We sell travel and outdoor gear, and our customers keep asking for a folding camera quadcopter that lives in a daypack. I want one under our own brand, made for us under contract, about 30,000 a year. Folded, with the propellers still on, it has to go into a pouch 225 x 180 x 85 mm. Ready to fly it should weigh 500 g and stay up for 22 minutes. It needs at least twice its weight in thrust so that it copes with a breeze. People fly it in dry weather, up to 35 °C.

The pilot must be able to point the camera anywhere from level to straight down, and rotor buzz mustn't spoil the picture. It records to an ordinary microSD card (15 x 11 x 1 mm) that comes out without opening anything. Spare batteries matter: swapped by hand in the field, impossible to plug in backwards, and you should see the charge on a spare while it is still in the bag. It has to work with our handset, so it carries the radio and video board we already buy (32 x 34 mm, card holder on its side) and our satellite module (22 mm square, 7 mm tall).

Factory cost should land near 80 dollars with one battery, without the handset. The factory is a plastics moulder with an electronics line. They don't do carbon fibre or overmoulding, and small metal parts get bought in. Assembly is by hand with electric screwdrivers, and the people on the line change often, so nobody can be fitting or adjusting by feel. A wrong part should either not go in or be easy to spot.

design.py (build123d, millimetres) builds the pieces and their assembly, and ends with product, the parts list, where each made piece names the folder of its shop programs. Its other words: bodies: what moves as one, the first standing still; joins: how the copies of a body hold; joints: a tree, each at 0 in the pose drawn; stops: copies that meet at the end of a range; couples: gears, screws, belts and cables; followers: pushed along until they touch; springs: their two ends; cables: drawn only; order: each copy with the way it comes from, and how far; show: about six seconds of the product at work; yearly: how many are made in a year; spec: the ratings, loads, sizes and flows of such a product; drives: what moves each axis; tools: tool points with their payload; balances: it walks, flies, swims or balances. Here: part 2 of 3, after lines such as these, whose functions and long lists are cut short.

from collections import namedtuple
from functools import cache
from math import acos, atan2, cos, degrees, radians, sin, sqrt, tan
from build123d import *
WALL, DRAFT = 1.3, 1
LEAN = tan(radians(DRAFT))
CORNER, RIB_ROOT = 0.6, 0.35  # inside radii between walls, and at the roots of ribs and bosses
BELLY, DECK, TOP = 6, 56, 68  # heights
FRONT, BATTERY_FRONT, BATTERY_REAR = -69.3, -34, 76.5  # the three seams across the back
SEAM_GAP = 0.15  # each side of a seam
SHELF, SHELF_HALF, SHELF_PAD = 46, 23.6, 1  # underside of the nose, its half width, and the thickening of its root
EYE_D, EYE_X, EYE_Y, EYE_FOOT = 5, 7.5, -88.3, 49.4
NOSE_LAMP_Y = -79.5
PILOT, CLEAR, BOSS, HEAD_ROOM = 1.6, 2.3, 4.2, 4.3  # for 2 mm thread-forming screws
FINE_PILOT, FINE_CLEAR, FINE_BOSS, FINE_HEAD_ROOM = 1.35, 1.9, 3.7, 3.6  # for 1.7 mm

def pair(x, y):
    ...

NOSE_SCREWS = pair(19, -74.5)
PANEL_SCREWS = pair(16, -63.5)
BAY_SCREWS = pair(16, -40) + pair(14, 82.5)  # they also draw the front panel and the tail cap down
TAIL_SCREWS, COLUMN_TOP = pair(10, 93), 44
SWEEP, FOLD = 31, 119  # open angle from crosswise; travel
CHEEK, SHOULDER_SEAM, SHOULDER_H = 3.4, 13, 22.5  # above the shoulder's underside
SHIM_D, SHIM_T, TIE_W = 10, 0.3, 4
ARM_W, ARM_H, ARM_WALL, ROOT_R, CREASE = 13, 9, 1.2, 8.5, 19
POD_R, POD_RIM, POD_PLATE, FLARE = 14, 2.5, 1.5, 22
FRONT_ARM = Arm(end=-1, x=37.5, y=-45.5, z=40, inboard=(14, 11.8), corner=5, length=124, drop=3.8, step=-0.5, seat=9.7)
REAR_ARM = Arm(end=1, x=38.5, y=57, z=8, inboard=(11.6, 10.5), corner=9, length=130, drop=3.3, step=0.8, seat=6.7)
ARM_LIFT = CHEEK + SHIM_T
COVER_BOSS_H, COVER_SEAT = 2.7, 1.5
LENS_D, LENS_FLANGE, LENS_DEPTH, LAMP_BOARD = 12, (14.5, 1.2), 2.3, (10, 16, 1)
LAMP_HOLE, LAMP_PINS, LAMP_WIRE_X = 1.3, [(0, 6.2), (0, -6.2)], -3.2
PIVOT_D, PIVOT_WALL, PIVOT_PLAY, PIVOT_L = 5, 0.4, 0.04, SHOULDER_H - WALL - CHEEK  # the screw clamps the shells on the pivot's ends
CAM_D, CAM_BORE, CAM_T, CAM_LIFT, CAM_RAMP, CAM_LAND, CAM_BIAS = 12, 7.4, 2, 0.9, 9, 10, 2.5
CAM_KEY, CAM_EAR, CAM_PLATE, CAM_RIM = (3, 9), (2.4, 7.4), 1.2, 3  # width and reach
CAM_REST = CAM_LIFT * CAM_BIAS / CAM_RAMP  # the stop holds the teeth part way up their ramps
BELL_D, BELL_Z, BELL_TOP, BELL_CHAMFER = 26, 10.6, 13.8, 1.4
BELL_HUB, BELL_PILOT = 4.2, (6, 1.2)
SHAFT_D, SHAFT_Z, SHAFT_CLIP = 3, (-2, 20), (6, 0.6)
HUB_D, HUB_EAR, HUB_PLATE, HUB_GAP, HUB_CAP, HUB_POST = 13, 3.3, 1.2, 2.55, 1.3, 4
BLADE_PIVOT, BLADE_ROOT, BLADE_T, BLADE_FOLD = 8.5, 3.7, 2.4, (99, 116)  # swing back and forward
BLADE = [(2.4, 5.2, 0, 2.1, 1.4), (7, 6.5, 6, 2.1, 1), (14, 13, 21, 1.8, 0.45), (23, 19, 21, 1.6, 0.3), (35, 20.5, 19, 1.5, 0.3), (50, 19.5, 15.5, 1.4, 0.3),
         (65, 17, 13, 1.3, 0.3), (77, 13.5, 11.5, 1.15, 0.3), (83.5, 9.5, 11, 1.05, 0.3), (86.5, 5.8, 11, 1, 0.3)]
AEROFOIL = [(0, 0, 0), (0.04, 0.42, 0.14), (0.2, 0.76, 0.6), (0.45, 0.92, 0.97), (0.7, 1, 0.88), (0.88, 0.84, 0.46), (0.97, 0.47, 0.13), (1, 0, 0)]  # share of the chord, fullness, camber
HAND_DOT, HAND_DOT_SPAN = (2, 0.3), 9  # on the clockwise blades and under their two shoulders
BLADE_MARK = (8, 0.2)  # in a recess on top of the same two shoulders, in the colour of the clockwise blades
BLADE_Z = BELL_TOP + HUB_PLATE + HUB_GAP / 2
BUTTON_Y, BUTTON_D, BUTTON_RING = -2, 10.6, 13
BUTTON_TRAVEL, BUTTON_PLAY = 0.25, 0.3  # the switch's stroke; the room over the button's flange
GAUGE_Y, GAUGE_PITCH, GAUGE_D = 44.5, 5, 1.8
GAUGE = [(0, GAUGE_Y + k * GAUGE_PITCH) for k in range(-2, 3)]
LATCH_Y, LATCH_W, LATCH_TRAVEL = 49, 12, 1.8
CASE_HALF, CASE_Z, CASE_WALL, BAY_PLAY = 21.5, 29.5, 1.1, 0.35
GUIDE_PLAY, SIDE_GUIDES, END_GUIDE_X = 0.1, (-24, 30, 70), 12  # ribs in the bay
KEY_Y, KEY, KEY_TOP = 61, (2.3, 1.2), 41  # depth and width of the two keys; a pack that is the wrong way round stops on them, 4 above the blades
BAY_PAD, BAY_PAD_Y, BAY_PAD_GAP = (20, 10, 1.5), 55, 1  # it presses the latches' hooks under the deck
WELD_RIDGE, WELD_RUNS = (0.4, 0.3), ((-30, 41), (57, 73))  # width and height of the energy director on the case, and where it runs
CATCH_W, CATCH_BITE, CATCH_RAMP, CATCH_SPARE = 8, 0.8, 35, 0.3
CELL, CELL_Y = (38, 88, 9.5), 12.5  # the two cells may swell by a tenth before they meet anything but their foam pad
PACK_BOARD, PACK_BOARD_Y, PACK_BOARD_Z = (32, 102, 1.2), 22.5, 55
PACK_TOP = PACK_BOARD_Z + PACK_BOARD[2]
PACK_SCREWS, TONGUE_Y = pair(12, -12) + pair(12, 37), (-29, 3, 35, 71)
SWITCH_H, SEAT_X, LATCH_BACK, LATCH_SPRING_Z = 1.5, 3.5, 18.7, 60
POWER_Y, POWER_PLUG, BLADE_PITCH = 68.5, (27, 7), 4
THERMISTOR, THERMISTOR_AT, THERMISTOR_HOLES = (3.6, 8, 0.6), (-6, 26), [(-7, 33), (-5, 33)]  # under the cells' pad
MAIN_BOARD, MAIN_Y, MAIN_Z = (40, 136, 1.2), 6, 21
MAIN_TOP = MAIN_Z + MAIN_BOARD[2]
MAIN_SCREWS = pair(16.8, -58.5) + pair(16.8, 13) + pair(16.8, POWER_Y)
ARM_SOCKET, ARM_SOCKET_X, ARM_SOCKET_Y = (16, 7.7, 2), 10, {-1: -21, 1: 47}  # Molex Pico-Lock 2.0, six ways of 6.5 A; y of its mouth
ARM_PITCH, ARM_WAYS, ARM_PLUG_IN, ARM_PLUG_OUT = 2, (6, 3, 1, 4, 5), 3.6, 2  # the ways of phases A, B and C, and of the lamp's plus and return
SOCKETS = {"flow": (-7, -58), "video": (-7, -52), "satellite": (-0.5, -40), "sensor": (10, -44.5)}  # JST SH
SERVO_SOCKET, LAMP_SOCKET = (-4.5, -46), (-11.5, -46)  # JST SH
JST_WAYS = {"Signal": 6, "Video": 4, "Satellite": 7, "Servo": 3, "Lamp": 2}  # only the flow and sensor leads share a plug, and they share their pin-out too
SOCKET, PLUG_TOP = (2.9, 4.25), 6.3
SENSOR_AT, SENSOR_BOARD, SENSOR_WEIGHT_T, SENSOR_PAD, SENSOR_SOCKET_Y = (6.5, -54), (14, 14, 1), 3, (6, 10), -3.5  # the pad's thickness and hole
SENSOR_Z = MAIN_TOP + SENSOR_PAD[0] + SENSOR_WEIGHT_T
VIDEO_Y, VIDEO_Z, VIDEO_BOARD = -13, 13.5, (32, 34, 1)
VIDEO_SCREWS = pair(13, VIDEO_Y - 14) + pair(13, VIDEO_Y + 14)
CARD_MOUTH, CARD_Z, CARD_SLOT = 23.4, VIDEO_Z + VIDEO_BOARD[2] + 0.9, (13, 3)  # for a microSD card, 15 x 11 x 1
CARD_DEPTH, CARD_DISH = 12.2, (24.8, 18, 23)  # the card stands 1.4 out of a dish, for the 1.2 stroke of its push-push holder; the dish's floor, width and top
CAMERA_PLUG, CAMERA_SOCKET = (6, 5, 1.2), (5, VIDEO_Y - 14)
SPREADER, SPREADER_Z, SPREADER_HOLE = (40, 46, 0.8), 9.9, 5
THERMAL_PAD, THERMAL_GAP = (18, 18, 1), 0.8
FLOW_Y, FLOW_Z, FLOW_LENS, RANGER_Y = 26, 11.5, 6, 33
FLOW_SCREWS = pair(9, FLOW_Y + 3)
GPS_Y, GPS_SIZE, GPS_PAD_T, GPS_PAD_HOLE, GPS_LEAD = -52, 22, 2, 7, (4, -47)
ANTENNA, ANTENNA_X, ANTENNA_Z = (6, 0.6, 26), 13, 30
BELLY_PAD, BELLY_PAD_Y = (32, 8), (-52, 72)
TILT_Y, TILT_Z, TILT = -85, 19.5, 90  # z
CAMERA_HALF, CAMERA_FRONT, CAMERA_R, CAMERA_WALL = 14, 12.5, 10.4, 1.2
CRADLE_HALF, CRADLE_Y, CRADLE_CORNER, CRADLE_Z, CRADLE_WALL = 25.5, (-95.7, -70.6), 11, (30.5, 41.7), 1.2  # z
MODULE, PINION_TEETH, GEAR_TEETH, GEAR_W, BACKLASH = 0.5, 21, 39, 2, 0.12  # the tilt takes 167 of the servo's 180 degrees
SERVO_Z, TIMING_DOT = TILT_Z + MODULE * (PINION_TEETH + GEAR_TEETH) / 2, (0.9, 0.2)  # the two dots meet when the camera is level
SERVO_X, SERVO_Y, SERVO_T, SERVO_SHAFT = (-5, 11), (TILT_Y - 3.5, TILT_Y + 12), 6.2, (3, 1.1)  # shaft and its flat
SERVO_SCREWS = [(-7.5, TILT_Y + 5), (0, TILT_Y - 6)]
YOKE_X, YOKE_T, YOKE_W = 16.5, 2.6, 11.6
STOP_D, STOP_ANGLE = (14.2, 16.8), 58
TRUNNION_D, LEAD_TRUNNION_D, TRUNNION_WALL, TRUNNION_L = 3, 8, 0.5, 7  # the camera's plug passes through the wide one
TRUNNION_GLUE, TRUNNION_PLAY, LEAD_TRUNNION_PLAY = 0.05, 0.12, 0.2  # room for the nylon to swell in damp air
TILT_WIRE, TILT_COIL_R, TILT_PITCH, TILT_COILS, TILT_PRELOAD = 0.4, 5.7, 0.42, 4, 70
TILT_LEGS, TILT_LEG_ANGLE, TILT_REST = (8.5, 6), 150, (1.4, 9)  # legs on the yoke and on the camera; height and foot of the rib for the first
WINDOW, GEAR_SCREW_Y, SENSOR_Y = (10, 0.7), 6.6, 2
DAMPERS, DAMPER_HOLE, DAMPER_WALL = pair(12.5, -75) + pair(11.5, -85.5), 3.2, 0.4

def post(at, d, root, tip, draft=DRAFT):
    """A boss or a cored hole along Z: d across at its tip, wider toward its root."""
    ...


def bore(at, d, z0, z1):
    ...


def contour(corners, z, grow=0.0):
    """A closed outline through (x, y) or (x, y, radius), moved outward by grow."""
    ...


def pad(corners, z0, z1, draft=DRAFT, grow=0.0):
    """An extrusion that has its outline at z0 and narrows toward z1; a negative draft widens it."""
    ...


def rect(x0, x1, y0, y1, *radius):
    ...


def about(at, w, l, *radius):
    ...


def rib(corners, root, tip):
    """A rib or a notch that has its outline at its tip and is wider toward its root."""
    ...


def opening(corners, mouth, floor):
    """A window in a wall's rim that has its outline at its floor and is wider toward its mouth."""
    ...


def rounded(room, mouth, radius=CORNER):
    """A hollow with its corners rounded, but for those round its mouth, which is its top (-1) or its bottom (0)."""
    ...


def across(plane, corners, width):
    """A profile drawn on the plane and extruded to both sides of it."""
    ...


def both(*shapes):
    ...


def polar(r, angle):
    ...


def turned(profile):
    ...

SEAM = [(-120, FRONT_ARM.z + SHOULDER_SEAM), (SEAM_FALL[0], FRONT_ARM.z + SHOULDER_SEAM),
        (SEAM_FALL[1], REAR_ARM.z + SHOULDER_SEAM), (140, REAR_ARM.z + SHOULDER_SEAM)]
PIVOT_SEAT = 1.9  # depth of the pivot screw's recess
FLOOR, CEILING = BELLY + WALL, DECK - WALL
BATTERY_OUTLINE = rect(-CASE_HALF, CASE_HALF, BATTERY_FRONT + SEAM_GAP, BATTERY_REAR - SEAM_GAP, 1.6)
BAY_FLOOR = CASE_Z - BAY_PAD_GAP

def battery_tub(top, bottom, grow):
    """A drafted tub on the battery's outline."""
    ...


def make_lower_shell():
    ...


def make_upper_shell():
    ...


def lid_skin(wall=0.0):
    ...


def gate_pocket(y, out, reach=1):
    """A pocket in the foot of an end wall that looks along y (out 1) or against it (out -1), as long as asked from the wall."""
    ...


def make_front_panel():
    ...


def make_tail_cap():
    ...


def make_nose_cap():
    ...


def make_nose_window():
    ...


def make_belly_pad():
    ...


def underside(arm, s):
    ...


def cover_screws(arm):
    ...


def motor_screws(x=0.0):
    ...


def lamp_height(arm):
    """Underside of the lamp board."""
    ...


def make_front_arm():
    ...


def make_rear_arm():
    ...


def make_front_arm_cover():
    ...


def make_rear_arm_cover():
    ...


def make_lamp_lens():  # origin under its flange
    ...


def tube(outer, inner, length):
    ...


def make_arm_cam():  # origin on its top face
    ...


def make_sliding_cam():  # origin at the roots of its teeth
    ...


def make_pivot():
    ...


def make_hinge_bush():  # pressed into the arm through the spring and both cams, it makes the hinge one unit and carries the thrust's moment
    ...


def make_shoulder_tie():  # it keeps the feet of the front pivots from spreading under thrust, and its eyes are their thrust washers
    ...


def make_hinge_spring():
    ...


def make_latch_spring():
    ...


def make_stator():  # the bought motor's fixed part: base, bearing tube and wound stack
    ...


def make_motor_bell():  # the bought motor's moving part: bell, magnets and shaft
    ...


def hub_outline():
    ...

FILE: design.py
@cache
def make_hub_plate():  # origin on the bell's top
    top = HUB_PLATE + HUB_GAP
    with BuildPart() as hub:
        extrude(hub_outline(), HUB_PLATE)
        add([bore((0, 0), 8.4, 0, top), *[bore(at, HUB_POST, 0, top) for at in pair(BLADE_PIVOT, 0)]])
        add([bore((0, 0), BELL_PILOT[0] + 0.1, 0, BELL_PILOT[1] + 0.1), bore((0, 0), SHAFT_D + 0.15, 0, top)], mode=Mode.SUBTRACT)
        add([post(at, 2.1, top + 0.1, -0.1, 0.6) for at in pair(BLADE_PIVOT, 0)], mode=Mode.SUBTRACT)
    return hub.part


@cache
def make_hub_cap():
    with BuildPart() as cap:
        extrude(hub_outline(), HUB_CAP)
        with BuildSketch(Plane.XZ):
            with BuildLine():
                Polyline((HUB_D / 2 - 0.2, HUB_CAP), (0, HUB_CAP), (0, HUB_CAP + 1))
                TangentArc((0, HUB_CAP + 1), (HUB_D / 2 - 0.2, HUB_CAP), tangent=(1, 0))
            make_face()
        revolve(axis=Axis.Z)
        add([bore((0, 0), SHAFT_D + 0.15, 0, 4), *[bore(at, 2.2, 0, 4) for at in pair(BLADE_PIVOT, 0)]], mode=Mode.SUBTRACT)
    return cap.part


def aerofoil(row, lift):
    """Points from the trailing to the leading edge: lift 1 is the upper face, 0 the camber line, -1 the lower face."""
    span, chord, pitch, thickness, edge = row
    points = []
    for share, fullness, camber in AEROFOIL:
        y, rise = chord * (share - min(0.45 + chord / 130, 0.6)), 0.045 * max(chord - 6, 0) * camber
        half = (thickness * fullness + (edge * (1 - fullness) if share < 0.5 else 0)) / 2
        points.append(Vector(span, y * cos(radians(pitch)), y * sin(radians(pitch)) + rise + lift * half))
    return points


def blade_section(row):
    """One curve round the nose, closed by the trailing edge."""
    points, run = aerofoil(row, 1) + aerofoil(row, -1)[-2::-1], [sqrt(1 - share) for share, _, _ in AEROFOIL]
    return Wire([Edge.make_spline(points, parameters=[1 - t for t in run] + [1 + t for t in run[-2::-1]]), Edge.make_line(points[-1], points[0])])


@cache
def make_blade_ccw():  # origin on its pivot
    with BuildPart() as blade:
        add(Solid.make_loft([blade_section(row) for row in BLADE]))
        Cylinder(BLADE_ROOT, BLADE_T)
        Cylinder(HUB_POST / 2 + 0.08, BLADE_T, mode=Mode.SUBTRACT)
    return blade.part


@cache
def make_blade_cw():
    with BuildPart() as blade:
        add(make_blade_ccw().mirror(Plane.XZ))
        add(bore((HAND_DOT_SPAN, 0), HAND_DOT[0], 0, BLADE_T / 2 + HAND_DOT[1]))
    return blade.part


# ================================================================ battery and its bay
HOOK_Z = 51.8
CATCH = Pos(0, BATTERY_FRONT + SEAM_GAP + CASE_HALF) * Rot(Z=-90)  # the catch lies to the pack's front as a latch does to its side


def latch_notches(x0, x1, root, tip, cut=opening):
    return both(cut(rect(x0, x1, LATCH_Y - LATCH_W / 2 - 0.15, LATCH_Y + LATCH_W / 2 + 0.15), root, tip))


def catch_notch(x0, x1, root, tip):
    return CATCH * opening(rect(x0, x1, -CATCH_W / 2 - 0.15, CATCH_W / 2 + 0.15), root, tip)


def bay_notches():
    sizes = (CASE_HALF - 1, CASE_HALF + 3, DECK, HOOK_Z - 0.8)
    return [*latch_notches(*sizes), catch_notch(*sizes)]


def case_notches():
    sizes = (CASE_HALF - 2, CASE_HALF + 2, DECK + 1, HOOK_Z - 0.2)
    return [*latch_notches(*sizes), catch_notch(*sizes)]


def keyways(wall=0.0):
    """The grooves in the case that pass the bay's keys."""
    depth, half = KEY[0] + 0.4 + wall, KEY[1] / 2 + 0.5 + wall
    return both(rib(rect(CASE_HALF - depth, CASE_HALF + 2, KEY_Y - half, KEY_Y + half), CASE_Z - 1, KEY_TOP + 0.5 + wall))


@cache
def make_battery_bay():
    with BuildPart() as bay:
        add(battery_tub(CEILING, BAY_FLOOR - CASE_WALL, BAY_PLAY + CASE_WALL))
        fillet(bay.faces().sort_by(Axis.Z)[0].edges(), CASE_WALL + CORNER)
        with BuildSketch(Plane.XY.offset(CEILING)):
            with Locations(*[(x, y - 1.5 * (1 if y > 0 else -1)) for x, y in BAY_SCREWS]):
                RectangleRounded(8, 9.6, 2)
            with Locations(*BAY_SCREWS):
                Circle(CLEAR / 2, mode=Mode.SUBTRACT)
        extrude(amount=-CASE_WALL)
        add(rounded(battery_tub(CEILING + 0.5, BAY_FLOOR, BAY_PLAY), -1), mode=Mode.SUBTRACT)
        # full-height guide ribs with a lead-in, and the keys
        places = [about((CASE_HALF, y), 2, 1.4) for y in SIDE_GUIDES] + [about((END_GUIDE_X, y), 1.4, 2) for y in (BATTERY_FRONT, BATTERY_REAR)]
        way_in = [battery_tub(DECK, BAY_FLOOR - 1, GUIDE_PLAY), pad(BATTERY_OUTLINE, CEILING, CEILING - 4, 7, BAY_PLAY + 0.1)]
        within = battery_tub(CEILING, BAY_FLOOR - 0.3, BAY_PLAY + 0.4)
        add(both(*[(rib(corners, BAY_FLOOR - 0.3, CEILING - 0.1) & within).cut(*way_in) for corners in places]))
        add(both(rib(rect(CASE_HALF - KEY[0], CASE_HALF + 1, KEY_Y - KEY[1] / 2, KEY_Y + KEY[1] / 2), BAY_FLOOR - 0.3, KEY_TOP) & within))
        add(bay_notches(), mode=Mode.SUBTRACT)
        add(pad(about((0, POWER_Y), *POWER_PLUG, 0.5), BAY_FLOOR - 2, BAY_FLOOR + 1, 0, 0.6), mode=Mode.SUBTRACT)
    return bay.part


CASE_FLOOR = CASE_Z + CASE_WALL


def weld_ridges(share=0.5):
    """The ridges on the case's rim, up to a share of their height. Lid and case are drawn as welded, where they meet at half of it."""
    x, (width, height) = CASE_HALF - CASE_WALL / 2, WELD_RIDGE
    tip = max(width * (1 - share), 0.06)
    section = [(x - width / 2, DECK), (x + width / 2, DECK), (x + tip / 2, DECK + share * height), (x - tip / 2, DECK + share * height)]
    return both(*[Pos(Y=(y0 + y1) / 2) * across(Plane.XZ, section, y1 - y0) for y0, y1 in WELD_RUNS])


@cache
def make_battery_case():
    with BuildPart() as case:
        add(battery_tub(DECK, CASE_Z, 0))
        fillet(case.faces().sort_by(Axis.Z)[0].edges(), CASE_WALL + CORNER)
        add(rounded(battery_tub(DECK + 0.5, CASE_FLOOR, -CASE_WALL), -1), mode=Mode.SUBTRACT)
        add([housing & battery_tub(DECK, CASE_Z + CASE_WALL / 2, -CASE_WALL / 2) for housing in keyways(CASE_WALL)])
        add(keyways(), mode=Mode.SUBTRACT)
        # a wall behind the cells, and a frame with a lead-in round the socket
        socket = about((0, POWER_Y), *POWER_PLUG)
        add(rib(about((0, CELL_Y + CELL[1] / 2 + 0.8), 22, 1), CASE_FLOOR - 0.3, CASE_FLOOR + 4))
        add(pad(about((0, POWER_Y), *POWER_PLUG, 0.3), CASE_FLOOR - 0.3, CASE_FLOOR + 2.8, 0, 1.2))
        add([pad(socket, CASE_FLOOR, CASE_FLOOR + 3, 0, 0.1), pad(socket, CASE_FLOOR + 2, CASE_FLOOR + 3, -30, 0.1)], mode=Mode.SUBTRACT)
        add(pad(about((0, POWER_Y), POWER_PLUG[0] - 2.6, POWER_PLUG[1] - 1.2, 0.5), CASE_Z - 1, CASE_FLOOR + 1, 0), mode=Mode.SUBTRACT)
        add(case_notches(), mode=Mode.SUBTRACT)
        add(weld_ridges())
    return case.part


LATCH_Z, LATCH_T, LATCH_PAD_TOP, LATCH_TOP = PACK_TOP + 0.05, 1.45, 61, 62.4


@cache
def make_battery_lid():
    roof = TOP - WALL + 0.4
    with BuildPart() as lid:
        add(lid_skin())
        # walls that are welded to the case with ribs that enter it, seats and guides for the springs, bosses for the board
        wall = rib(rect(CASE_HALF - CASE_WALL, CASE_HALF, BATTERY_FRONT - 1, BATTERY_REAR + 1), TOP, DECK - 0.5)
        add([rounded(room, 0) for room in lid_skin(WALL).cut(*both(wall)).solids()], mode=Mode.SUBTRACT)
        channel = [(-2.55, LATCH_Z + LATCH_T + 0.15), (0, LATCH_SPRING_Z + 2.05), (2.55, LATCH_Z + LATCH_T + 0.15)]
        housing = [rib(rect(SEAT_X - 1.1, SEAT_X, -3.2, 3.2), roof, PACK_TOP + 0.2), *[rib(rect(SEAT_X - 0.6, 14, y - 0.48, y + 0.48), roof, tip) for y, tip in channel]]
        guides = [(Pos(0, LATCH_Y) * feature) & lid_skin(WALL / 2) for feature in housing]
        cheeks = [rib(about((10, way * (CATCH_W / 2 + 0.75)), 8, 1), roof, PACK_TOP + 0.2) for way in (1, -1)]
        add([CATCH * feature for feature in housing + cheeks])
        inner = CASE_HALF - CASE_WALL - 0.1
        tongues = [rib(rect(inner - 1.6, inner + 0.6, y - 0.55, y + 0.55), TOP, DECK) & lid_skin(WALL / 2) for y in TONGUE_Y]
        tongues += [pad(rect(inner - 1.5, inner, y - 0.5, y + 0.5), DECK, DECK - 1.5) for y in TONGUE_Y]
        add(both(*guides, *tongues))
        add([post(at, BOSS, roof, PACK_TOP) for at in PACK_SCREWS])
        add([post(at, PILOT - 0.1, DECK, TOP - WALL, 0.5) for at in PACK_SCREWS], mode=Mode.SUBTRACT)
        add(latch_notches(CASE_HALF - 2, CASE_HALF + 1, DECK - 1, LATCH_Z + LATCH_T + 0.15, rib), mode=Mode.SUBTRACT)
        add(lid_latch_windows(), mode=Mode.SUBTRACT)
        add([*weld_ridges(), gate_pocket(BATTERY_REAR - SEAM_GAP, 1)], mode=Mode.SUBTRACT)
        # the button in its dished ring, and the five lamps
        add(bore((0, BUTTON_Y), BUTTON_D + 0.4, DECK, TOP + 1), mode=Mode.SUBTRACT)
        add(Solid.make_cone(BUTTON_D / 2, BUTTON_RING / 2, 0.5, Plane((0, BUTTON_Y, TOP - 0.5))), mode=Mode.SUBTRACT)
        add([bore(at, GAUGE_D + 0.15, TOP - 2, TOP + 1) for at in GAUGE], mode=Mode.SUBTRACT)
    return lid.part


def lid_latch_windows():
    return latch_notches(CASE_HALF + 1, 30, DECK - 1, LATCH_PAD_TOP + 0.2)


def make_slider(outer, width):
    """What latch and catch share: a plate that slides on the board, a foot, and a back with a pin for the spring."""
    inner, upper = SEAT_X + LATCH_TRAVEL, LATCH_Z + LATCH_T
    profile = [(inner, LATCH_Z), (LATCH_BACK, LATCH_Z), (LATCH_BACK, HOOK_Z, 0.8), *outer, (outer[-1][0], LATCH_TOP), (LATCH_BACK, LATCH_TOP), (LATCH_BACK, upper), (inner, upper)]
    with BuildPart() as slider:
        add([Plane.XZ.location * pad(profile, 0, way * width / 2, 0.6) for way in (1, -1)])
        add(Solid.make_cone(1.2, 1, 4.3, Plane((LATCH_BACK + 0.3, 0, LATCH_SPRING_Z), z_dir=(-1, 0, 0))))
    return slider.part


@cache
def make_latch():  # origin on the battery's middle plane, at the floor but for its button
    wall, upper, hook, face = CASE_HALF - CASE_WALL - 0.08, LATCH_Z + LATCH_T, CASE_HALF + 1.7, CEILING - 0.1
    return make_slider([(CASE_HALF - 0.1, HOOK_Z), (hook, face - 0.5), (hook, face), (wall, face), (wall, LATCH_Z), (27.7, LATCH_Z), (26.8, LATCH_PAD_TOP), (25.2, LATCH_PAD_TOP),
                        (25.7, upper), (wall, upper)], LATCH_W)


@cache
def make_catch():  # its ramp wedges under the deck's edge and holds the pack's front down with 7 N; a pull rides it back
    edge, slope = CASE_HALF + BAY_PLAY, tan(radians(CATCH_RAMP))
    wall, tip, top = CASE_HALF - WALL - (LATCH_TOP - DECK + 1) * LEAN - CATCH_SPARE, CEILING - CATCH_BITE / slope, DECK - 0.4
    return make_slider([(CASE_HALF - 0.2, HOOK_Z), (edge + CATCH_BITE, tip - 0.15), (edge + CATCH_BITE, tip), (edge - (top - CEILING) * slope, top), (wall, top)], CATCH_W)


BUTTON_Z = TOP - WALL - BUTTON_PLAY
BUTTON_STEM, BUTTON_RIM = BUTTON_Z - PACK_TOP - SWITCH_H, TOP - 0.2 - BUTTON_Z


@cache
def make_button():  # origin on top of its flange
    with BuildPart() as button:
        with BuildSketch(Plane.XZ):
            with BuildLine():
                Polyline((BUTTON_D / 2, BUTTON_RIM), (BUTTON_D / 2, 0), (BUTTON_RING / 2, 0), (BUTTON_RING / 2, -1.2), (BUTTON_D / 2 - 1.4, -1.2), (BUTTON_D / 2 - 1.4, -0.1),
                         (1.45, -0.1), (1.3, -BUTTON_STEM), (0, -BUTTON_STEM), (0, BUTTON_RIM + 0.6))
                TangentArc((0, BUTTON_RIM + 0.6), (BUTTON_D / 2, BUTTON_RIM), tangent=(1, 0))
            make_face()
        revolve(axis=Axis.Z)
    return button.part


@cache
def make_light_guide():  # origin under the lid's roof but for its five ends
    with BuildPart() as guide:
        add(pad(about((0, 0), 3.6, 4 * GAUGE_PITCH + 4, 1), 0, -1.2, 0))
        for _, y in GAUGE:
            add([bore((0, y - GAUGE_Y), GAUGE_D, 0, WALL - 0.1), post((0, y - GAUGE_Y), 2, -1, PACK_TOP + 1.3 - TOP + WALL)])
    return guide.part


def flat(width, length, thickness, radius, holes=(), d=0.0):
    with BuildPart() as plate:
        with BuildSketch():
            RectangleRounded(width, length, radius)
            if holes:
                with Locations(*holes):
                    Circle(d / 2, mode=Mode.SUBTRACT)
        extrude(amount=thickness)
    return plate.part


def shifted(places, y):
    return [(px, py - y) for px, py in places]


CELL_PAD = (18, 30, 8)  # the board squeezes it to 5.4


def make_cell_pad():
    return flat(*CELL_PAD, 2)


def make_bay_pad():
    return flat(*BAY_PAD, 2)


def make_cell():
    with BuildPart() as cell:
        Box(*CELL, align=(Align.CENTER, Align.CENTER, Align.MIN))
        fillet(cell.edges().filter_by(Axis.Y), 2.5)
    return cell.part


POWER_BLADES = [(BLADE_PITCH * (k - 2.5), 0) for k in range(6)]
SOCKET_H, POWER_BLADE, POWER_SLOT = 10, (0.8, 4, 7.5), (1.1, 4.4, 7)  # the socket's sprung contacts take up the play, and are left out


def make_power_plug():
    height, (thick, wide, long) = CASE_Z - 0.4 - MAIN_TOP, POWER_BLADE
    with BuildPart() as plug:
        add(flat(*POWER_PLUG, height, 0.5))
        for at in POWER_BLADES:
            sections = [(thick, wide, 0), (thick, wide, long - 1.2), (thick - 0.5, wide - 1.6, long)]
            add(Solid.make_loft([contour(about(at, w, l), height + z) for w, l, z in sections], ruled=True))
    return plug.part


def make_power_socket():  # with flared mouths, and tails that reach the battery board
    with BuildPart() as socket:
        add(flat(*POWER_PLUG, SOCKET_H, 0.5))
        for at in POWER_BLADES:
            add(pad(about(at, POWER_BLADE[0], 2.8), SOCKET_H, PACK_BOARD_Z - CASE_FLOOR, 0))
            add([pad(about(at, *POWER_SLOT[:2]), 0, POWER_SLOT[2], 0), pad(about(at, *POWER_SLOT[:2]), 1.2, 0, -28)], mode=Mode.SUBTRACT)
    return socket.part


def make_switch_body():
    with BuildPart() as switch:
        add(flat(5.2, 5.2, 0.9, 0.8))
        add(bore((0, 0), 2.1, 0.3, 1), mode=Mode.SUBTRACT)
    return switch.part


def make_switch_plunger():
    return bore((0, 0), 2, 0.3 + BUTTON_TRAVEL, SWITCH_H)


# ================================================================ boards and modules
def make_main_board():
    return flat(*MAIN_BOARD, 3, shifted(MAIN_SCREWS, MAIN_Y), 2.2)


def make_battery_board():
    return flat(*PACK_BOARD, 2, shifted(PACK_SCREWS, PACK_BOARD_Y), 2.2)


def make_lamp_board():
    return flat(*LAMP_BOARD, 2, LAMP_PINS, LAMP_HOLE)


def make_heat_spreader():
    return flat(*SPREADER, 3, shifted(VIDEO_SCREWS, VIDEO_Y), SPREADER_HOLE)


def make_satellite_pad():
    with BuildPart() as cushion:
        add(flat(GPS_SIZE, GPS_SIZE, GPS_PAD_T, 2))
        add(bore((GPS_LEAD[0], GPS_LEAD[1] - GPS_Y), GPS_PAD_HOLE, 0, GPS_PAD_T), mode=Mode.SUBTRACT)
    return cushion.part


def make_sensor_board():
    return flat(*SENSOR_BOARD, 1.5)


def make_sensor_weight():
    return flat(*SENSOR_BOARD[:2], SENSOR_WEIGHT_T, 1.5)


def make_sensor_pad():
    return flat(*SENSOR_BOARD[:2], SENSOR_PAD[0], 1.5, [(0, 0)], SENSOR_PAD[1])


def make_video_module():
    with BuildPart() as module:
        add(flat(*VIDEO_BOARD, 1.5, shifted(VIDEO_SCREWS, VIDEO_Y), 2.2))
        add(pad(about((0, 0), 20, 22, 0.6), 0, SPREADER_Z + SPREADER[2] + THERMAL_GAP - VIDEO_Z, 0))  # processor's shield
        top, camera = VIDEO_BOARD[2], (CAMERA_SOCKET[0], CAMERA_SOCKET[1] - VIDEO_Y)
        add([pad(about(at, w, l), top, top + h, 0) for at, w, l, h in (((-4, -14), JST_WAYS["Video"] + 2, 4.5, 2.9), (camera, 7, 4, 1.8))])  # sockets
        add(pad(about((camera[0], camera[1] - 1.5), *CAMERA_PLUG[:2]), top + 0.3, top + 0.3 + CAMERA_PLUG[2], 0), mode=Mode.SUBTRACT)
        add(pad(rect(CARD_MOUTH - 14, CARD_MOUTH, -7, 7), 0, top + 1.8, 0))  # push-push card holder on a tongue of the board; its ejector is left out
        add(pad(rect(CARD_MOUTH - CARD_DEPTH, CARD_MOUTH + 1, -5.6, 5.6), CARD_Z - VIDEO_Z - 0.55, CARD_Z - VIDEO_Z + 0.55, 0), mode=Mode.SUBTRACT)
    return module.part


def make_flow_module():
    with BuildPart() as module:
        add(flat(23, 16, 1, 1.5, shifted(FLOW_SCREWS, FLOW_Y + 3), 2.2))
        add(bore((0, -3), FLOW_LENS, BELLY + 0.4 - FLOW_Z, 0))
        add(pad(about((0, RANGER_Y - FLOW_Y - 3), 4.9, 2.5), FLOOR + 0.3 - FLOW_Z, 0, 0))
        add(pad(about((-4, -5), 8, 4.5), 1, 3.9, 0))
    return module.part


def make_satellite_module():
    with BuildPart() as module:
        add(flat(GPS_SIZE - 2, GPS_SIZE - 2, 2, 0.6))  # shield
        add(flat(GPS_SIZE, GPS_SIZE, 1, 1).moved(Pos(Z=2)))
        add(flat(18, 18, 4, 2).moved(Pos(Z=3)))  # ceramic patch
    return module.part


def make_antenna():
    with BuildPart() as antenna:
        Box(*ANTENNA, align=(Align.CENTER, Align.MIN, Align.CENTER))
    return antenna.part


def jst_socket(kind):
    ways = JST_WAYS[kind]
    with BuildPart() as socket:
        add(pad(about((0, 0), ways + 2, SOCKET[0]), 0, SOCKET[1], 0))
        add([pad(about((0, 0), ways + 0.8, 1.9), 1, 5, 0), pad(about((0, 1.1), 2, 1), 2, 5, 0)], mode=Mode.SUBTRACT)
    return socket.part


def jst_plug(kind):
    ways = JST_WAYS[kind]
    with BuildPart() as plug:
        add([pad(about((0, 0), ways + 0.84, 1.9), 1, SOCKET[1], 0), pad(about((0, 1.1), 1.9, 0.5), 2.1, SOCKET[1], 0), pad(about((0, 0), ways + 2, 2.8), SOCKET[1], PLUG_TOP, 0)])
    return plug.part


def make_camera_plug():
    with BuildPart() as plug:
        Box(CAMERA_PLUG[0] + 0.04, *CAMERA_PLUG[1:], align=(Align.CENTER, Align.CENTER, Align.MIN))
    return plug.part


def arm_plug_nose(grow):
    """The part of an arm's plug that enters its socket, with a key on top."""
    return [pad(rect(-6.5 - grow, 6.5 + grow, -ARM_PLUG_IN, 0), 0.3, 1.6, 0), pad(rect(2, 4, -3, 0), 1.6, ARM_SOCKET[2], 0)]


def make_arm_socket():  # origin under its mouth, which looks along y
    width, length, height = ARM_SOCKET
    with BuildPart() as socket:
        add(pad(rect(-width / 2, width / 2, -length, 0), 0, height, 0))
        add(arm_plug_nose(0), mode=Mode.SUBTRACT)
    return socket.part


def make_arm_plug():
    with BuildPart() as plug:
        add([*arm_plug_nose(0.02), pad(rect(-7.2, 7.2, 0, ARM_PLUG_OUT), 0.1, ARM_SOCKET[2], 0)])
    return plug.part


# ================================================================ camera; shell and gear have their origin on the tilt axis
ALONG_X = Plane.YZ.location
CAMERA_SECTION = [(-CAMERA_FRONT, -8, 3), (11, -13, CAMERA_R), (11, 13, CAMERA_R), (-CAMERA_FRONT, 8, 3)]
CAMERA_MOUTH = CAMERA_HALF - 1.4
GEAR_SEAT = CAMERA_MOUTH + 1.2  # under the head of the gear's screw
THRUST_X = YOKE_X - 0.25
WINDOW_SEAT = CAMERA_FRONT - 0.8


def camera_body(wall=0.0):
    return ALONG_X * pad(CAMERA_SECTION, CAMERA_MOUTH + wall, -CAMERA_HALF + wall, 0.6, -wall)

def lens_opening(length):
    """Aperture and window seat, as long as asked from the seat."""
    return Plane.XZ.location * bore((0, 0), WINDOW[0] - 1.6, WINDOW_SEAT - 1.8, WINDOW_SEAT).fuse(post((0, 0), WINDOW[0] + 0.15, WINDOW_SEAT + length, WINDOW_SEAT))


@cache
def make_camera_shell():
    floor = -CAMERA_HALF + CAMERA_WALL - 0.3
    with BuildPart() as shell:
        add(camera_body())
        fillet(shell.faces().sort_by(Axis.X)[0].edges(), 1.4)
        add(camera_body(CAMERA_WALL), mode=Mode.SUBTRACT)
        # bezel, rails for the sensor board, screw boss, trunnion boss and the arc whose ends stop on the yoke
        inside = [rib(rect(-13, -WINDOW_SEAT + 1, -5.4, 5.4), floor, 7)]
        inside += [rib(about((SENSOR_Y + 0.5 + y, z), 1, 5), floor, 7) for y in (-1.2, 1.2) for z in (-9, 9)]
        inside += [rib(about((SENSOR_Y + 0.5, z), 2, 5), floor, -7) for z in (-9, 9)]
        inside += [post((GEAR_SCREW_Y, 0), FINE_BOSS, floor, CAMERA_MOUTH), rib(rect(GEAR_SCREW_Y, 12, -0.9, 0.9), floor, CAMERA_MOUTH - 2)]
        add([(ALONG_X * feature) & camera_body(CAMERA_WALL / 2) for feature in inside])
        root, tip = -CAMERA_HALF + 0.3, -YOKE_X - 1.6
        sweep = rib([(0, 0), polar(14, 90 - STOP_ANGLE - TILT), (16, 16), polar(14, 90 + STOP_ANGLE)], tip - 1, root + 1)
        arc = post((0, 0), STOP_D[1], root, tip).cut(post((0, 0), STOP_D[0], tip - 1, root + 1), sweep)
        add([ALONG_X * feature for feature in (bore((0, 0), LEAD_TRUNNION_D + 2.1, -THRUST_X, floor), arc)])
        add(ALONG_X * post((0, 0), LEAD_TRUNNION_D + LEAD_TRUNNION_PLAY - 0.02, -THRUST_X - 0.1, floor + 1, 0.5), mode=Mode.SUBTRACT)
        add(ALONG_X * post((GEAR_SCREW_Y, 0), FINE_PILOT - 0.1, CAMERA_MOUTH + 1, CAMERA_MOUTH - 10, 0.5), mode=Mode.SUBTRACT)
        add(lens_opening(2), mode=Mode.SUBTRACT)
    return shell.part


def gear_outline(teeth, first):
    """Involute teeth, 20 degrees, with one tooth at the angle first."""
    pitch = MODULE * teeth / 2
    base, tip, root = pitch * cos(radians(20)), pitch + MODULE, pitch - 1.25 * MODULE

    def half(r):
        angle = acos(min(base / r, 1))
        return 90 / teeth + degrees(-BACKLASH / 4 / pitch + tan(radians(20)) - radians(20) - tan(angle) + angle)

    edges = []
    for k in range(teeth):
        at = first + 360 * k / teeth
        rising, falling = ([polar(r, at + way * half(r)) for r in (root, pitch, tip)] for way in (-1, 1))
        edges += [Edge.make_three_point_arc(*rising), Edge.make_line(rising[2], falling[2]), Edge.make_three_point_arc(*falling[::-1]),
                  Edge.make_line(falling[0], polar(root, at + 360 / teeth - half(root)))]
    return Face(Wire(edges))


@cache
def make_camera_gear():  # closes the camera's side
    screw = (GEAR_SCREW_Y, 0)
    lip = pad(CAMERA_SECTION, CAMERA_MOUTH, CAMERA_MOUTH - 1.5, 0, -CAMERA_WALL - 0.1).cut(pad(CAMERA_SECTION, CAMERA_MOUTH + 1, 0, 0, -CAMERA_WALL - 1.1), pad(rect(3, 15, -15, 15), 0, 15, 0))
    with BuildPart() as gear:
        add([ALONG_X * pad(CAMERA_SECTION, CAMERA_MOUTH, CAMERA_HALF, 0), ALONG_X * lip, ALONG_X * bore((0, 0), 5.6, CAMERA_HALF, THRUST_X)])
        with BuildSketch(Plane.YZ.offset(CAMERA_HALF)):
            add(gear_outline(GEAR_TEETH, 90 + 180 / GEAR_TEETH))
        extrude(amount=GEAR_W)
        holes = [bore((0, 0), TRUNNION_D + TRUNNION_PLAY, CAMERA_MOUTH - 0.1, THRUST_X + 0.1), bore(screw, FINE_CLEAR, 12, 17), bore(screw, FINE_HEAD_ROOM, GEAR_SEAT, 17)]
        holes.append(bore((0, MODULE * GEAR_TEETH / 2 - 2), TIMING_DOT[0], CAMERA_HALF + GEAR_W - TIMING_DOT[1], 17))
        add([ALONG_X * hole for hole in holes], mode=Mode.SUBTRACT)
    return gear.part


def servo_spline(grow, z0, z1):
    d, flat_at = SERVO_SHAFT
    return bore((0, 0), d + 2 * grow, z0, z1).cut(pad(rect(flat_at + grow, 3, -3, 3), z0 - 1, z1 + 1, 0))


PINION_X = (CAMERA_HALF - 0.7, CAMERA_HALF + 0.4, CAMERA_HALF + GEAR_W)
PINION_HUB, SERVO_COLLAR = 6.6, 4.6  # the hub overhangs the collar that it sits on


@cache
def make_pinion():  # along its own z, which lies along x in the product
    with BuildPart() as pinion:
        with BuildSketch(Plane.XY.offset(PINION_X[1])):
            add(gear_outline(PINION_TEETH, 270))
        extrude(amount=PINION_X[2] - PINION_X[1])
        add(bore((0, 0), PINION_HUB, PINION_X[0], PINION_X[1]))
        add([servo_spline(-0.02, 11, 17), bore((0, 2 - MODULE * PINION_TEETH / 2), TIMING_DOT[0], PINION_X[2] - TIMING_DOT[1], 17)], mode=Mode.SUBTRACT)
    return pinion.part


def cradle_body(wall=0.0):
    (front, rear), h = CRADLE_Y, CRADLE_HALF
    return pad([(-h, front, CRADLE_CORNER), (h, front, CRADLE_CORNER), (h, rear, 2), (-h, rear, 2)], CRADLE_Z[0] - wall, CRADLE_Z[1] - wall, grow=-wall)


def cradle_back_opening():
    return opening(rect(-CRADLE_HALF + 3.5, CRADLE_HALF - 3.5, CRADLE_Y[1] - 3, CRADLE_Y[1] + 3), CRADLE_Z[0] - 1, CRADLE_Z[1] - CRADLE_WALL)


@cache
def make_cradle():
    roof, servo_top = CRADLE_Z[1] - CRADLE_WALL + 0.3, SERVO_Z + SERVO_T / 2
    yoke = rib(about((YOKE_X + YOKE_T / 2, TILT_Y), YOKE_T - 0.1, YOKE_W), roof, TILT_Z - YOKE_W / 2)
    yoke = yoke.fillet(YOKE_W / 2 - 0.5, yoke.faces().sort_by(Axis.Z)[0].edges().filter_by(Axis.X))
    with BuildPart() as cradle:
        add(cradle_body())
        fillet(cradle.faces().sort_by(Axis.Z)[-1].edges(), 1.2)
        add([cradle_body(CRADLE_WALL), cradle_back_opening()], mode=Mode.SUBTRACT)
        # yoke with a rib for the tilt spring's leg, the servo's bosses and bed, and holes for the driver of the nose's screws
        normal, foot = polar(1, TILT_LEG_ANGLE), TILT_REST[1]
        rest = TILT_Y + (TILT_COIL_R + TILT_WIRE / 2 - normal[1] * foot) / normal[0]
        add([*both(yoke), rib(rect(-YOKE_X - 0.5, TILT_REST[0] - YOKE_X, rest - 1.2, rest), roof, TILT_Z + foot)])
        add([bore(at, HEAD_ROOM, roof - 1, CRADLE_Z[1] + 1) for at in NOSE_SCREWS], mode=Mode.SUBTRACT)
        add([*[bore(at, FINE_BOSS, servo_top, roof) for at in SERVO_SCREWS], rib(about((6, TILT_Y + 5), 1, 12), roof, servo_top)])
        add([post(at, FINE_PILOT - 0.05, servo_top - 0.1, CRADLE_Z[1] + 0.1, 0.5) for at in SERVO_SCREWS], mode=Mode.SUBTRACT)
        add([bore(at, DAMPER_HOLE, roof - 1, CRADLE_Z[1] + 1) for at in DAMPERS], mode=Mode.SUBTRACT)
        add([ALONG_X * bore((TILT_Y, TILT_Z), d + TRUNNION_GLUE, 0, side * 20) for d, side in ((TRUNNION_D, 1), (LEAD_TRUNNION_D, -1))], mode=Mode.SUBTRACT)
    return cradle.part


def make_trunnion():
    return tube(TRUNNION_D, TRUNNION_D - 2 * TRUNNION_WALL, TRUNNION_L)


def make_lead_trunnion():
    return tube(LEAD_TRUNNION_D, LEAD_TRUNNION_D - 2 * TRUNNION_WALL, TRUNNION_L)


# The spring's second leg lies on the inner corner of the arc's end.
TILT_WIND = 360 * (TILT_COILS + 1) - STOP_ANGLE - degrees(acos((2 * TILT_COIL_R + TILT_WIRE) / STOP_D[0])) - TILT_LEG_ANGLE
TILT_SPRING_L = TILT_PITCH * TILT_WIND / 360


def tilt_legs():
    """Root and tip of the tilt spring's two legs."""
    ends = [(TILT_LEG_ANGLE, 0, -TILT_LEGS[0]), (TILT_LEG_ANGLE + TILT_WIND, TILT_SPRING_L, TILT_LEGS[1])]
    return [(root := Vector(*polar(TILT_COIL_R, angle), z), root + Vector(*polar(length, angle + 90))) for angle, z, length in ends]


def make_tilt_spring():  # along its own z, from the middle of the leg on the yoke; its coils are drawn as a ring
    r = TILT_WIRE / 2
    with BuildPart() as spring:
        add(tube(2 * (TILT_COIL_R + r), 2 * (TILT_COIL_R - r), TILT_SPRING_L + TILT_WIRE).moved(Pos(Z=-r)))
        add([Solid.make_cylinder(r - 0.01, (tip - root).length, Plane(root, z_dir=tip - root)) for root, tip in tilt_legs()])
    return spring.part


def make_servo_case():
    top = SERVO_Z + SERVO_T / 2
    with BuildPart() as servo:
        add(pad(rect(*SERVO_X, *SERVO_Y, 0.8), top - SERVO_T, top, 0))
        add([pad(about(at, 5.6, 5.6, 1.5), top - 1, top, 0) for at in SERVO_SCREWS])
        add([bore(at, FINE_CLEAR, top - 2, top) for at in SERVO_SCREWS], mode=Mode.SUBTRACT)
        add(ALONG_X * bore((TILT_Y, SERVO_Z), 5.6, SERVO_X[1], SERVO_X[1] + 1.2))
        add(ALONG_X * bore((TILT_Y, SERVO_Z), SERVO_SHAFT[0] + 0.06, 5, 13), mode=Mode.SUBTRACT)
    return servo.part


def make_servo_output():
    with BuildPart() as output:
        add([bore((0, 0), SERVO_SHAFT[0], 5.05, PINION_X[0]), bore((0, 0), SERVO_COLLAR, SERVO_X[1] + 1.25, PINION_X[0]), servo_spline(0, PINION_X[0], PINION_X[2] - 0.1)])
    return output.part


def make_camera_module():  # lens with an M7 x 0.35 thread
    with BuildPart() as module:
        add(pad(about((0, 0), 14, 16.6, 0.5), -SENSOR_Y - 1.1, -SENSOR_Y + 0.1, 0))
        add(pad(about((0, 0), 9, 9, 1), -SENSOR_Y, 2.5, 0))
        add([bore((0, 0), d, 0, reach) for d, reach in ((7, 8), (8, WINDOW_SEAT - 1.4))])
    return module.part


def make_damper():  # a hollow ball, so soft that the cradle's own frequencies lie under the rotors'
    gap, neck, w = SHELF - CRADLE_Z[1], DAMPER_HOLE / 2, DAMPER_WALL
    with BuildPart() as damper:
        with BuildSketch(Plane.XZ):
            with BuildLine():
                Polyline((2.3, gap), (neck, gap), (neck, gap + WALL), (2.2, gap + WALL), (1.5, gap + WALL + 1.4), (0.9, gap + WALL + 1.4),
                         (0.9, -CRADLE_WALL - 1.4), (1.5, -CRADLE_WALL - 1.4), (2.2, -CRADLE_WALL), (neck, -CRADLE_WALL), (neck, 0), (2.3, 0))
                ThreePointArc((2.3, 0), (3.2, gap / 2), (2.3, gap))
            make_face()
        revolve(axis=Axis.Z)
        with BuildSketch(Plane.XZ):
            with BuildLine():
                Polyline((2.3 - w, gap - w / 2), (0, gap - w / 2), (0, w / 2), (2.3 - w, w / 2))
                ThreePointArc((2.3 - w, w / 2), (3.2 - w, gap / 2), (2.3 - w, gap - w / 2))
            make_face()
        revolve(axis=Axis.Z, mode=Mode.SUBTRACT)
    return damper.part


# ================================================================ standard parts
def make_screw(d, length, head, height, point):
    with BuildPart() as screw:
        add(turned([(0, -length), (0.1 * d if point > 0.3 else 0.38 * d, -length), (d / 2, point - length), (d / 2, 0), (head / 2, 0), (head / 2, 0.5 * height), (0.32 * head, height), (0, height)]))
        add([pad(about((0, 0), w, l), height + 0.01, 0.4 * height, 8) for w, l in ((0.5 * head, 0.45), (0.45, 0.5 * head))], mode=Mode.SUBTRACT)
    return screw.part


def tapping_screw(d, length):
    return make_screw(d, length, 1.9 * d, 0.83 * d, 0.8 * d)


def pan_screw(length):
    return make_screw(2, length, 4, 1.6, 0.24)


# ================================================================ places
class Corner:
    """One arm with its hinge, motor and propeller."""

    def __init__(self, name, arm, side, blades):
        self.name, self.arm, self.side, self.blades = name, arm, side, blades
        self.turn = -side * arm.end  # the way it folds, and the way its rotor runs
        self.heading = degrees(atan2(arm.end * sin(radians(SWEEP)), side * cos(radians(SWEEP))))
        self.shoulder = Pos(side * arm.x, arm.y, arm.z)
        self.root = self.shoulder * Pos(Z=ARM_LIFT) * Rot(Z=self.heading)
        self.motor = self.root * Pos(arm.length, 0, arm.seat)
        self.rotor = self.motor * Rot(Z=blades - self.heading)
        self.cam = self.root * Pos(Z=ARM_H + CAM_REST) * Rot(Z=-self.turn * CAM_BIAS)
        self.socket = Pos(side * ARM_SOCKET_X, ARM_SOCKET_Y[arm.end], MAIN_TOP) * Rot(Z=90 - 90 * arm.end)
        self.blade = [self.rotor * Rot(Z=a) * Pos(BLADE_PIVOT, 0, BLADE_Z) for a in (0, 180)]


CORNERS = [Corner("front right", FRONT_ARM, 1, 25), Corner("front left", FRONT_ARM, -1, 150), Corner("rear right", REAR_ARM, 1, 165), Corner("rear left", REAR_ARM, -1, 120)]
UP = Rot(X=180)  # a screw that is driven from below
CAMERA = Pos(0, TILT_Y, TILT_Z)
SERVO_AXIS = Pos(0, TILT_Y, SERVO_Z) * ALONG_X
TILT_SPRING = CAMERA * ALONG_X * Pos(Z=TILT_WIRE - YOKE_X)
LATCHES = [Pos(0, LATCH_Y) * Rot(Z=a) for a in (0, 180)]
SLIDERS = dict(zip(("right latch", "left latch", "catch"), [*LATCHES, CATCH]))
SIGNAL_PLACES = [(*SOCKETS["flow"], MAIN_TOP), (*SOCKETS["sensor"], MAIN_TOP), (SENSOR_AT[0], SENSOR_AT[1] + SENSOR_SOCKET_Y, SENSOR_Z + SENSOR_BOARD[2])]
CELL_TOP, VIDEO_TOP = CASE_FLOOR + 2 * CELL[2], VIDEO_Z + VIDEO_BOARD[2]
HUB_TOP = BELL_TOP + HUB_PLATE + HUB_GAP
ANTENNA_Y = FRONT + WALL + (2 * SEAM[0][1] - DECK - ANTENNA_Z) * LEAN

if __name__ == "__main__":
    long_screw, shell_screw, board_screw, fine_screw = tapping_screw(2, 16), tapping_screw(2, 8), tapping_screw(2, 5), tapping_screw(1.7, 5)
    motor_screw, hub_screw = pan_screw(4), pan_screw(8)
    assembly = Compound(children=[
        Location() * make_lower_shell(),  # Lower shell-1
        Location() * make_upper_shell(),  # Upper shell-1
        Location() * make_front_panel(),  # Front panel-1
        Location() * make_tail_cap(),  # Tail cap-1
        Location() * make_nose_cap(),  # Nose cap-1
        *[Pos(*at, EYE_FOOT) * make_nose_window() for at in pair(EYE_X, EYE_Y)],  # Nose window
        *[Pos(0, y, 0) * make_belly_pad() for y in BELLY_PAD_Y],  # Belly pad
        Location() * make_battery_bay(),  # Battery bay-1
        Pos(0, BAY_PAD_Y, BAY_FLOOR) * make_bay_pad(),  # Bay pad-1
        *[c.root * make_front_arm() for c in CORNERS[:2]],  # Front arm
        *[c.root * make_rear_arm() for c in CORNERS[2:]],  # Rear arm
        *[c.root * make_front_arm_cover() for c in CORNERS[:2]],  # Front arm cover
        *[c.root * make_rear_arm_cover() for c in CORNERS[2:]],  # Rear arm cover
        *[c.root * Pos(c.arm.length, 0, ARM_WALL - c.arm.drop) * make_lamp_lens() for c in CORNERS],  # Lamp lens
        *[c.root * Pos(c.arm.length, 0, lamp_height(c.arm) + LAMP_BOARD[2]) * UP * make_lamp_board() for c in CORNERS],  # Lamp board
        Pos(0, NOSE_LAMP_Y, SHELF + WALL) * Rot(Z=-90) * make_lamp_board(),  # Lamp board-5
        *[c.shoulder * Pos(Z=CHEEK) * make_pivot() for c in CORNERS],  # Pivot
        *[c.shoulder * Pos(Z=CHEEK) * tube(SHIM_D, PIVOT_D + 0.1, SHIM_T) for c in CORNERS[2:]],  # Pivot shim
        Pos(0, FRONT_ARM.y, FRONT_ARM.z + CHEEK) * make_shoulder_tie(),  # Shoulder tie-1
        *[c.root * make_hinge_bush() for c in CORNERS],  # Hinge bush
        *[c.root * Pos(Z=ARM_H) * make_arm_cam() for c in CORNERS],  # Arm cam
        *[c.cam * make_sliding_cam() for c in CORNERS],  # Sliding cam
        *[c.cam * Pos(Z=CAM_PLATE) * make_hinge_spring() for c in CORNERS],  # Hinge spring
        *[c.motor * make_stator() for c in CORNERS],  # Stator
        *[c.rotor * make_motor_bell() for c in CORNERS],  # Motor bell
        *[c.rotor * Pos(Z=BELL_TOP) * make_hub_plate() for c in CORNERS],  # Hub plate
        *[c.rotor * Pos(Z=HUB_TOP) * make_hub_cap() for c in CORNERS],  # Hub cap
        *[place * make_blade_ccw() for c in CORNERS if c.turn > 0 for place in c.blade],  # Blade CCW
        *[place * make_blade_cw() for c in CORNERS if c.turn < 0 for place in c.blade],  # Blade CW
        *[c.shoulder * Pos(Z=SHOULDER_H - BLADE_MARK[1]) * bore((0, 0), BLADE_MARK[0], 0, BLADE_MARK[1]) for c in CORNERS if c.turn < 0],  # Blade mark
        Location() * make_battery_lid(),  # Battery lid-1
        Location() * make_battery_case(),  # Battery case-1
        *[Pos(0, CELL_Y, CASE_FLOOR + k * CELL[2]) * make_cell() for k in range(2)],  # Cell
        Pos(0, CELL_Y, PACK_TOP - CELL_PAD[2]) * make_cell_pad(),  # Cell pad-1
        Pos(*THERMISTOR_AT, CELL_TOP) * flat(*THERMISTOR, 1),  # Thermistor-1
        Pos(0, PACK_BOARD_Y, PACK_BOARD_Z) * make_battery_board(),  # Battery board-1
        Pos(0, POWER_Y, CASE_FLOOR) * make_power_socket(),  # Power socket-1
        *[place * make_latch() for place in LATCHES],  # Latch
        CATCH * make_catch(),  # Catch-1
        *[place * Pos(SEAT_X, 0, LATCH_SPRING_Z) * Rot(Y=90) * make_latch_spring() for place in SLIDERS.values()],  # Latch spring
        Pos(0, BUTTON_Y, BUTTON_Z) * make_button(),  # Button-1
        Pos(0, BUTTON_Y, PACK_TOP) * make_switch_body(),  # Switch body-1
        Pos(0, BUTTON_Y, PACK_TOP) * make_switch_plunger(),  # Switch plunger-1
        Pos(0, GAUGE_Y, TOP - WALL) * make_light_guide(),  # Light guide-1
        Pos(0, MAIN_Y, MAIN_Z) * make_main_board(),  # Main board-1
        Pos(0, POWER_Y, MAIN_TOP) * make_power_plug(),  # Power plug-1
        *[Pos(*at) * jst_socket("Signal") for at in SIGNAL_PLACES],  # Signal socket
        *[Pos(*at) * jst_plug("Signal") for at in SIGNAL_PLACES],  # Signal plug
        Pos(*SOCKETS["video"], MAIN_TOP) * jst_socket("Video"),  # Video socket-1
        Pos(*SOCKETS["video"], MAIN_TOP) * jst_plug("Video"),  # Video plug-1
        Pos(*SOCKETS["satellite"], MAIN_TOP) * jst_socket("Satellite"),  # Satellite socket-1
        Pos(*SOCKETS["satellite"], MAIN_TOP) * jst_plug("Satellite"),  # Satellite plug-1
        Pos(*SERVO_SOCKET, MAIN_TOP) * jst_socket("Servo"),  # Servo socket-1
        Pos(*SERVO_SOCKET, MAIN_TOP) * jst_plug("Servo"),  # Servo plug-1
        Pos(*LAMP_SOCKET, MAIN_TOP) * jst_socket("Lamp"),  # Lamp socket-1
        Pos(*LAMP_SOCKET, MAIN_TOP) * jst_plug("Lamp"),  # Lamp plug-1
        *[c.socket * make_arm_socket() for c in CORNERS],  # Arm socket
        *[c.socket * make_arm_plug() for c in CORNERS],  # Arm plug
        Pos(*SENSOR_AT, MAIN_TOP) * make_sensor_pad(),  # Sensor pad-1
        Pos(*SENSOR_AT, SENSOR_Z - SENSOR_WEIGHT_T) * make_sensor_weight(),  # Sensor weight-1
        Pos(*SENSOR_AT, SENSOR_Z) * make_sensor_board(),  # Sensor board-1
        Pos(0, VIDEO_Y, SPREADER_Z) * make_heat_spreader(),  # Heat spreader-1
        Pos(0, VIDEO_Y, SPREADER_Z + SPREADER[2]) * flat(*THERMAL_PAD, 0.5),  # Thermal pad-1
        Pos(0, VIDEO_Y, VIDEO_Z) * make_video_module(),  # Video module-1
        Pos(CAMERA_SOCKET[0], CAMERA_SOCKET[1] - 1.5, VIDEO_TOP + 0.3) * make_camera_plug(),  # Camera plug-1
        Pos(0, FLOW_Y + 3, FLOW_Z) * make_flow_module(),  # Flow module-1
        Pos(0, GPS_Y, DECK) * make_satellite_pad(),  # Satellite pad-1
        Pos(0, GPS_Y, DECK + GPS_PAD_T) * make_satellite_module(),  # Satellite module-1
        *[Pos(*at, ANTENNA_Z) * Rot(X=DRAFT) * make_antenna() for at in pair(ANTENNA_X, ANTENNA_Y)],  # Antenna
        Location() * make_cradle(),  # Cradle-1
        *[Pos(*at, CRADLE_Z[1]) * make_damper() for at in DAMPERS],  # Damper
        Location() * make_servo_case(),  # Servo case-1
        SERVO_AXIS * make_servo_output(),  # Servo output-1
        SERVO_AXIS * make_pinion(),  # Pinion-1
        CAMERA * make_camera_shell(),  # Camera shell-1
        CAMERA * make_camera_gear(),  # Camera gear-1
        CAMERA * Plane.XZ.location * make_camera_module(),  # Camera module-1
        CAMERA * Plane.XZ.location * Pos(Z=WINDOW_SEAT) * bore((0, 0), WINDOW[0], 0, WINDOW[1]),  # Camera window-1
        CAMERA * Rot(Y=90) * Pos(Z=YOKE_X + YOKE_T - TRUNNION_L) * make_trunnion(),  # Trunnion-1
        CAMERA * Rot(Y=-90) * Pos(Z=YOKE_X + YOKE_T - TRUNNION_L) * make_lead_trunnion(),  # Lead trunnion-1
        TILT_SPRING * make_tilt_spring(),  # Tilt spring-1
        *[c.shoulder * Pos(Z=PIVOT_SEAT) * UP * long_screw for c in CORNERS],  # Pivot screw
        *[Pos(*at, COLUMN_TOP - WALL) * UP * shell_screw for at in TAIL_SCREWS],  # Tail screw
        *[Pos(*at, SHELF - SHELF_PAD) * UP * long_screw for at in NOSE_SCREWS],  # Nose screw
        *[Pos(*at, CEILING) * UP * shell_screw for at in PANEL_SCREWS],  # Panel screw
        *[Pos(*at, CEILING - CASE_WALL) * UP * shell_screw for at in BAY_SCREWS],  # Bay screw
        *[Pos(*at, MAIN_TOP) * shell_screw for at in MAIN_SCREWS],  # Main board screw
        *[Pos(*at, z + 1) * board_screw for places, z in ((VIDEO_SCREWS, VIDEO_Z), (FLOW_SCREWS, FLOW_Z)) for at in places],  # Module screw
        *[Pos(*at, PACK_BOARD_Z) * UP * shell_screw for at in PACK_SCREWS],  # Battery board screw
        *[c.root * Pos(*at, underside(c.arm, at[0]) + COVER_SEAT) * UP * fine_screw for c in CORNERS for at in cover_screws(c.arm)],  # Cover screw
        *[Pos(*at, SERVO_Z + SERVO_T / 2 - 1) * UP * fine_screw for at in SERVO_SCREWS],  # Servo screw
        CAMERA * ALONG_X * Pos(GEAR_SCREW_Y, 0, GEAR_SEAT) * fine_screw,  # Gear screw-1
        *[c.motor * Pos(*at, -POD_PLATE) * UP * motor_screw for c in CORNERS for at in motor_screws()],  # Motor screw
        *[c.rotor * Pos(*at, HUB_TOP + HUB_CAP) * hub_screw for c in CORNERS for at in pair(BLADE_PIVOT, 0)],  # Hub screw
    ])


# ================================================================ the product
GREY, DARK, ARM_GREY, ORANGE = "#9b99b8 plastic", "#2a272c plastic", "#9694b4 plastic", "#d9692b plastic"
X, Y, Z = [1, 0, 0], [0, 1, 0], [0, 0, 1]
BELOW = [0, 0, -1]


def point(place, x=0.0, y=0.0, z=0.0):
    return [round(v, 3) for v in (place * Pos(x, y, z)).position]


def way(place, *direction):
    return [round(b - a, 3) for a, b in zip(point(place), point(place, *Vector(*direction).normalized()))]


def copies(name, count, group=0):
    return [f"{name}-{group * count + k + 1}" for k in range(count)]


def put(names, side, travel):
    return {"put": [names] if isinstance(names, str) else names, "from": side, "travel": travel}


def made(name, material, finish, **more):
    return {name: {"folder": name.lower().replace(" ", "_"), "material": material, "finish": finish, **more}}


def tapped(places, depth, z=0.0):
    return [{"male": False, "d": 2, "pitch": 0.4, "from": [*at, z], "to": [*at, z + depth]} for at in places]


SERVO = "micro servo 2 g, 5 V, 200:1, 180 degrees, with potentiometer"
MOTOR = "brushless outrunner motor 2204, balanced, on two ball bearings, 12 slots and 14 poles, 1350 rpm/V, 7.6 V 9 A"
SWITCH = "tact switch 5.2 x 5.2 x 1.5, 1.6 N"
pieces = {
    **made("Lower shell", "ABS", GREY), **made("Upper shell", "ABS", GREY), **made("Front panel", "ABS", GREY), **made("Tail cap", "ABS", GREY),
    **made("Nose cap", "ABS", GREY), **made("Nose window", "PC", "#17121c plastic"), **made("Belly pad", "rubber EPDM", "black rubber"),
    **made("Battery bay", "PC-ABS", DARK), **made("Battery case", "PC-ABS V0", GREY), **made("Battery lid", "PC-ABS V0", GREY),
    **made("Latch", "acetal (POM)", GREY), **made("Catch", "acetal (POM)", GREY), **made("Latch spring", "spring steel", "steel"), **made("Button", "ABS", GREY),
    **made("Light guide", "PC", "#45405c plastic"), **made("Cell pad", "foam", "black foam"), **made("Satellite pad", "foam", "black foam"),
    **made("Bay pad", "foam", "black foam"), **made("Sensor pad", "foam", "black foam"), **made("Sensor weight", "brass C260", "brass"),
    **made("Front arm", "PA6-GF30", ARM_GREY), **made("Rear arm", "PA6-GF30", ARM_GREY),
    **made("Front arm cover", "PA6-GF30", ARM_GREY), **made("Rear arm cover", "PA6-GF30", ARM_GREY), **made("Lamp lens", "PC", "clear"),
    **made("Pivot", "stainless steel 304", "stainless steel"), **made("Hinge spring", "spring steel", "steel"),
    **made("Arm cam", "acetal (POM)", "white plastic"), **made("Sliding cam", "acetal (POM)", "white plastic"),
    **made("Hinge bush", "brass C260", "brass"), **made("Shoulder tie", "stainless steel 304", "stainless steel"),
    **made("Hub plate", "PA6-GF30", "#4a4852 plastic"), **made("Hub cap", "PA6-GF30", "#4a4852 plastic"),
    **made("Blade CCW", "PA6-GF30", "#3c393f plastic"), **made("Blade CW", "PA6-GF30", ORANGE),
    **made("Cradle", "ABS", DARK), **made("Camera shell", "ABS", DARK), **made("Camera gear", "acetal (POM)", DARK),
    **made("Pinion", "PA6", "white plastic"), **made("Trunnion", "PA6", "white plastic"), **made("Lead trunnion", "PA6", "white plastic"),
    **made("Heat spreader", "aluminium 5052-H32", "aluminium"), **made("Tilt spring", "stainless spring steel 301", "stainless steel"),
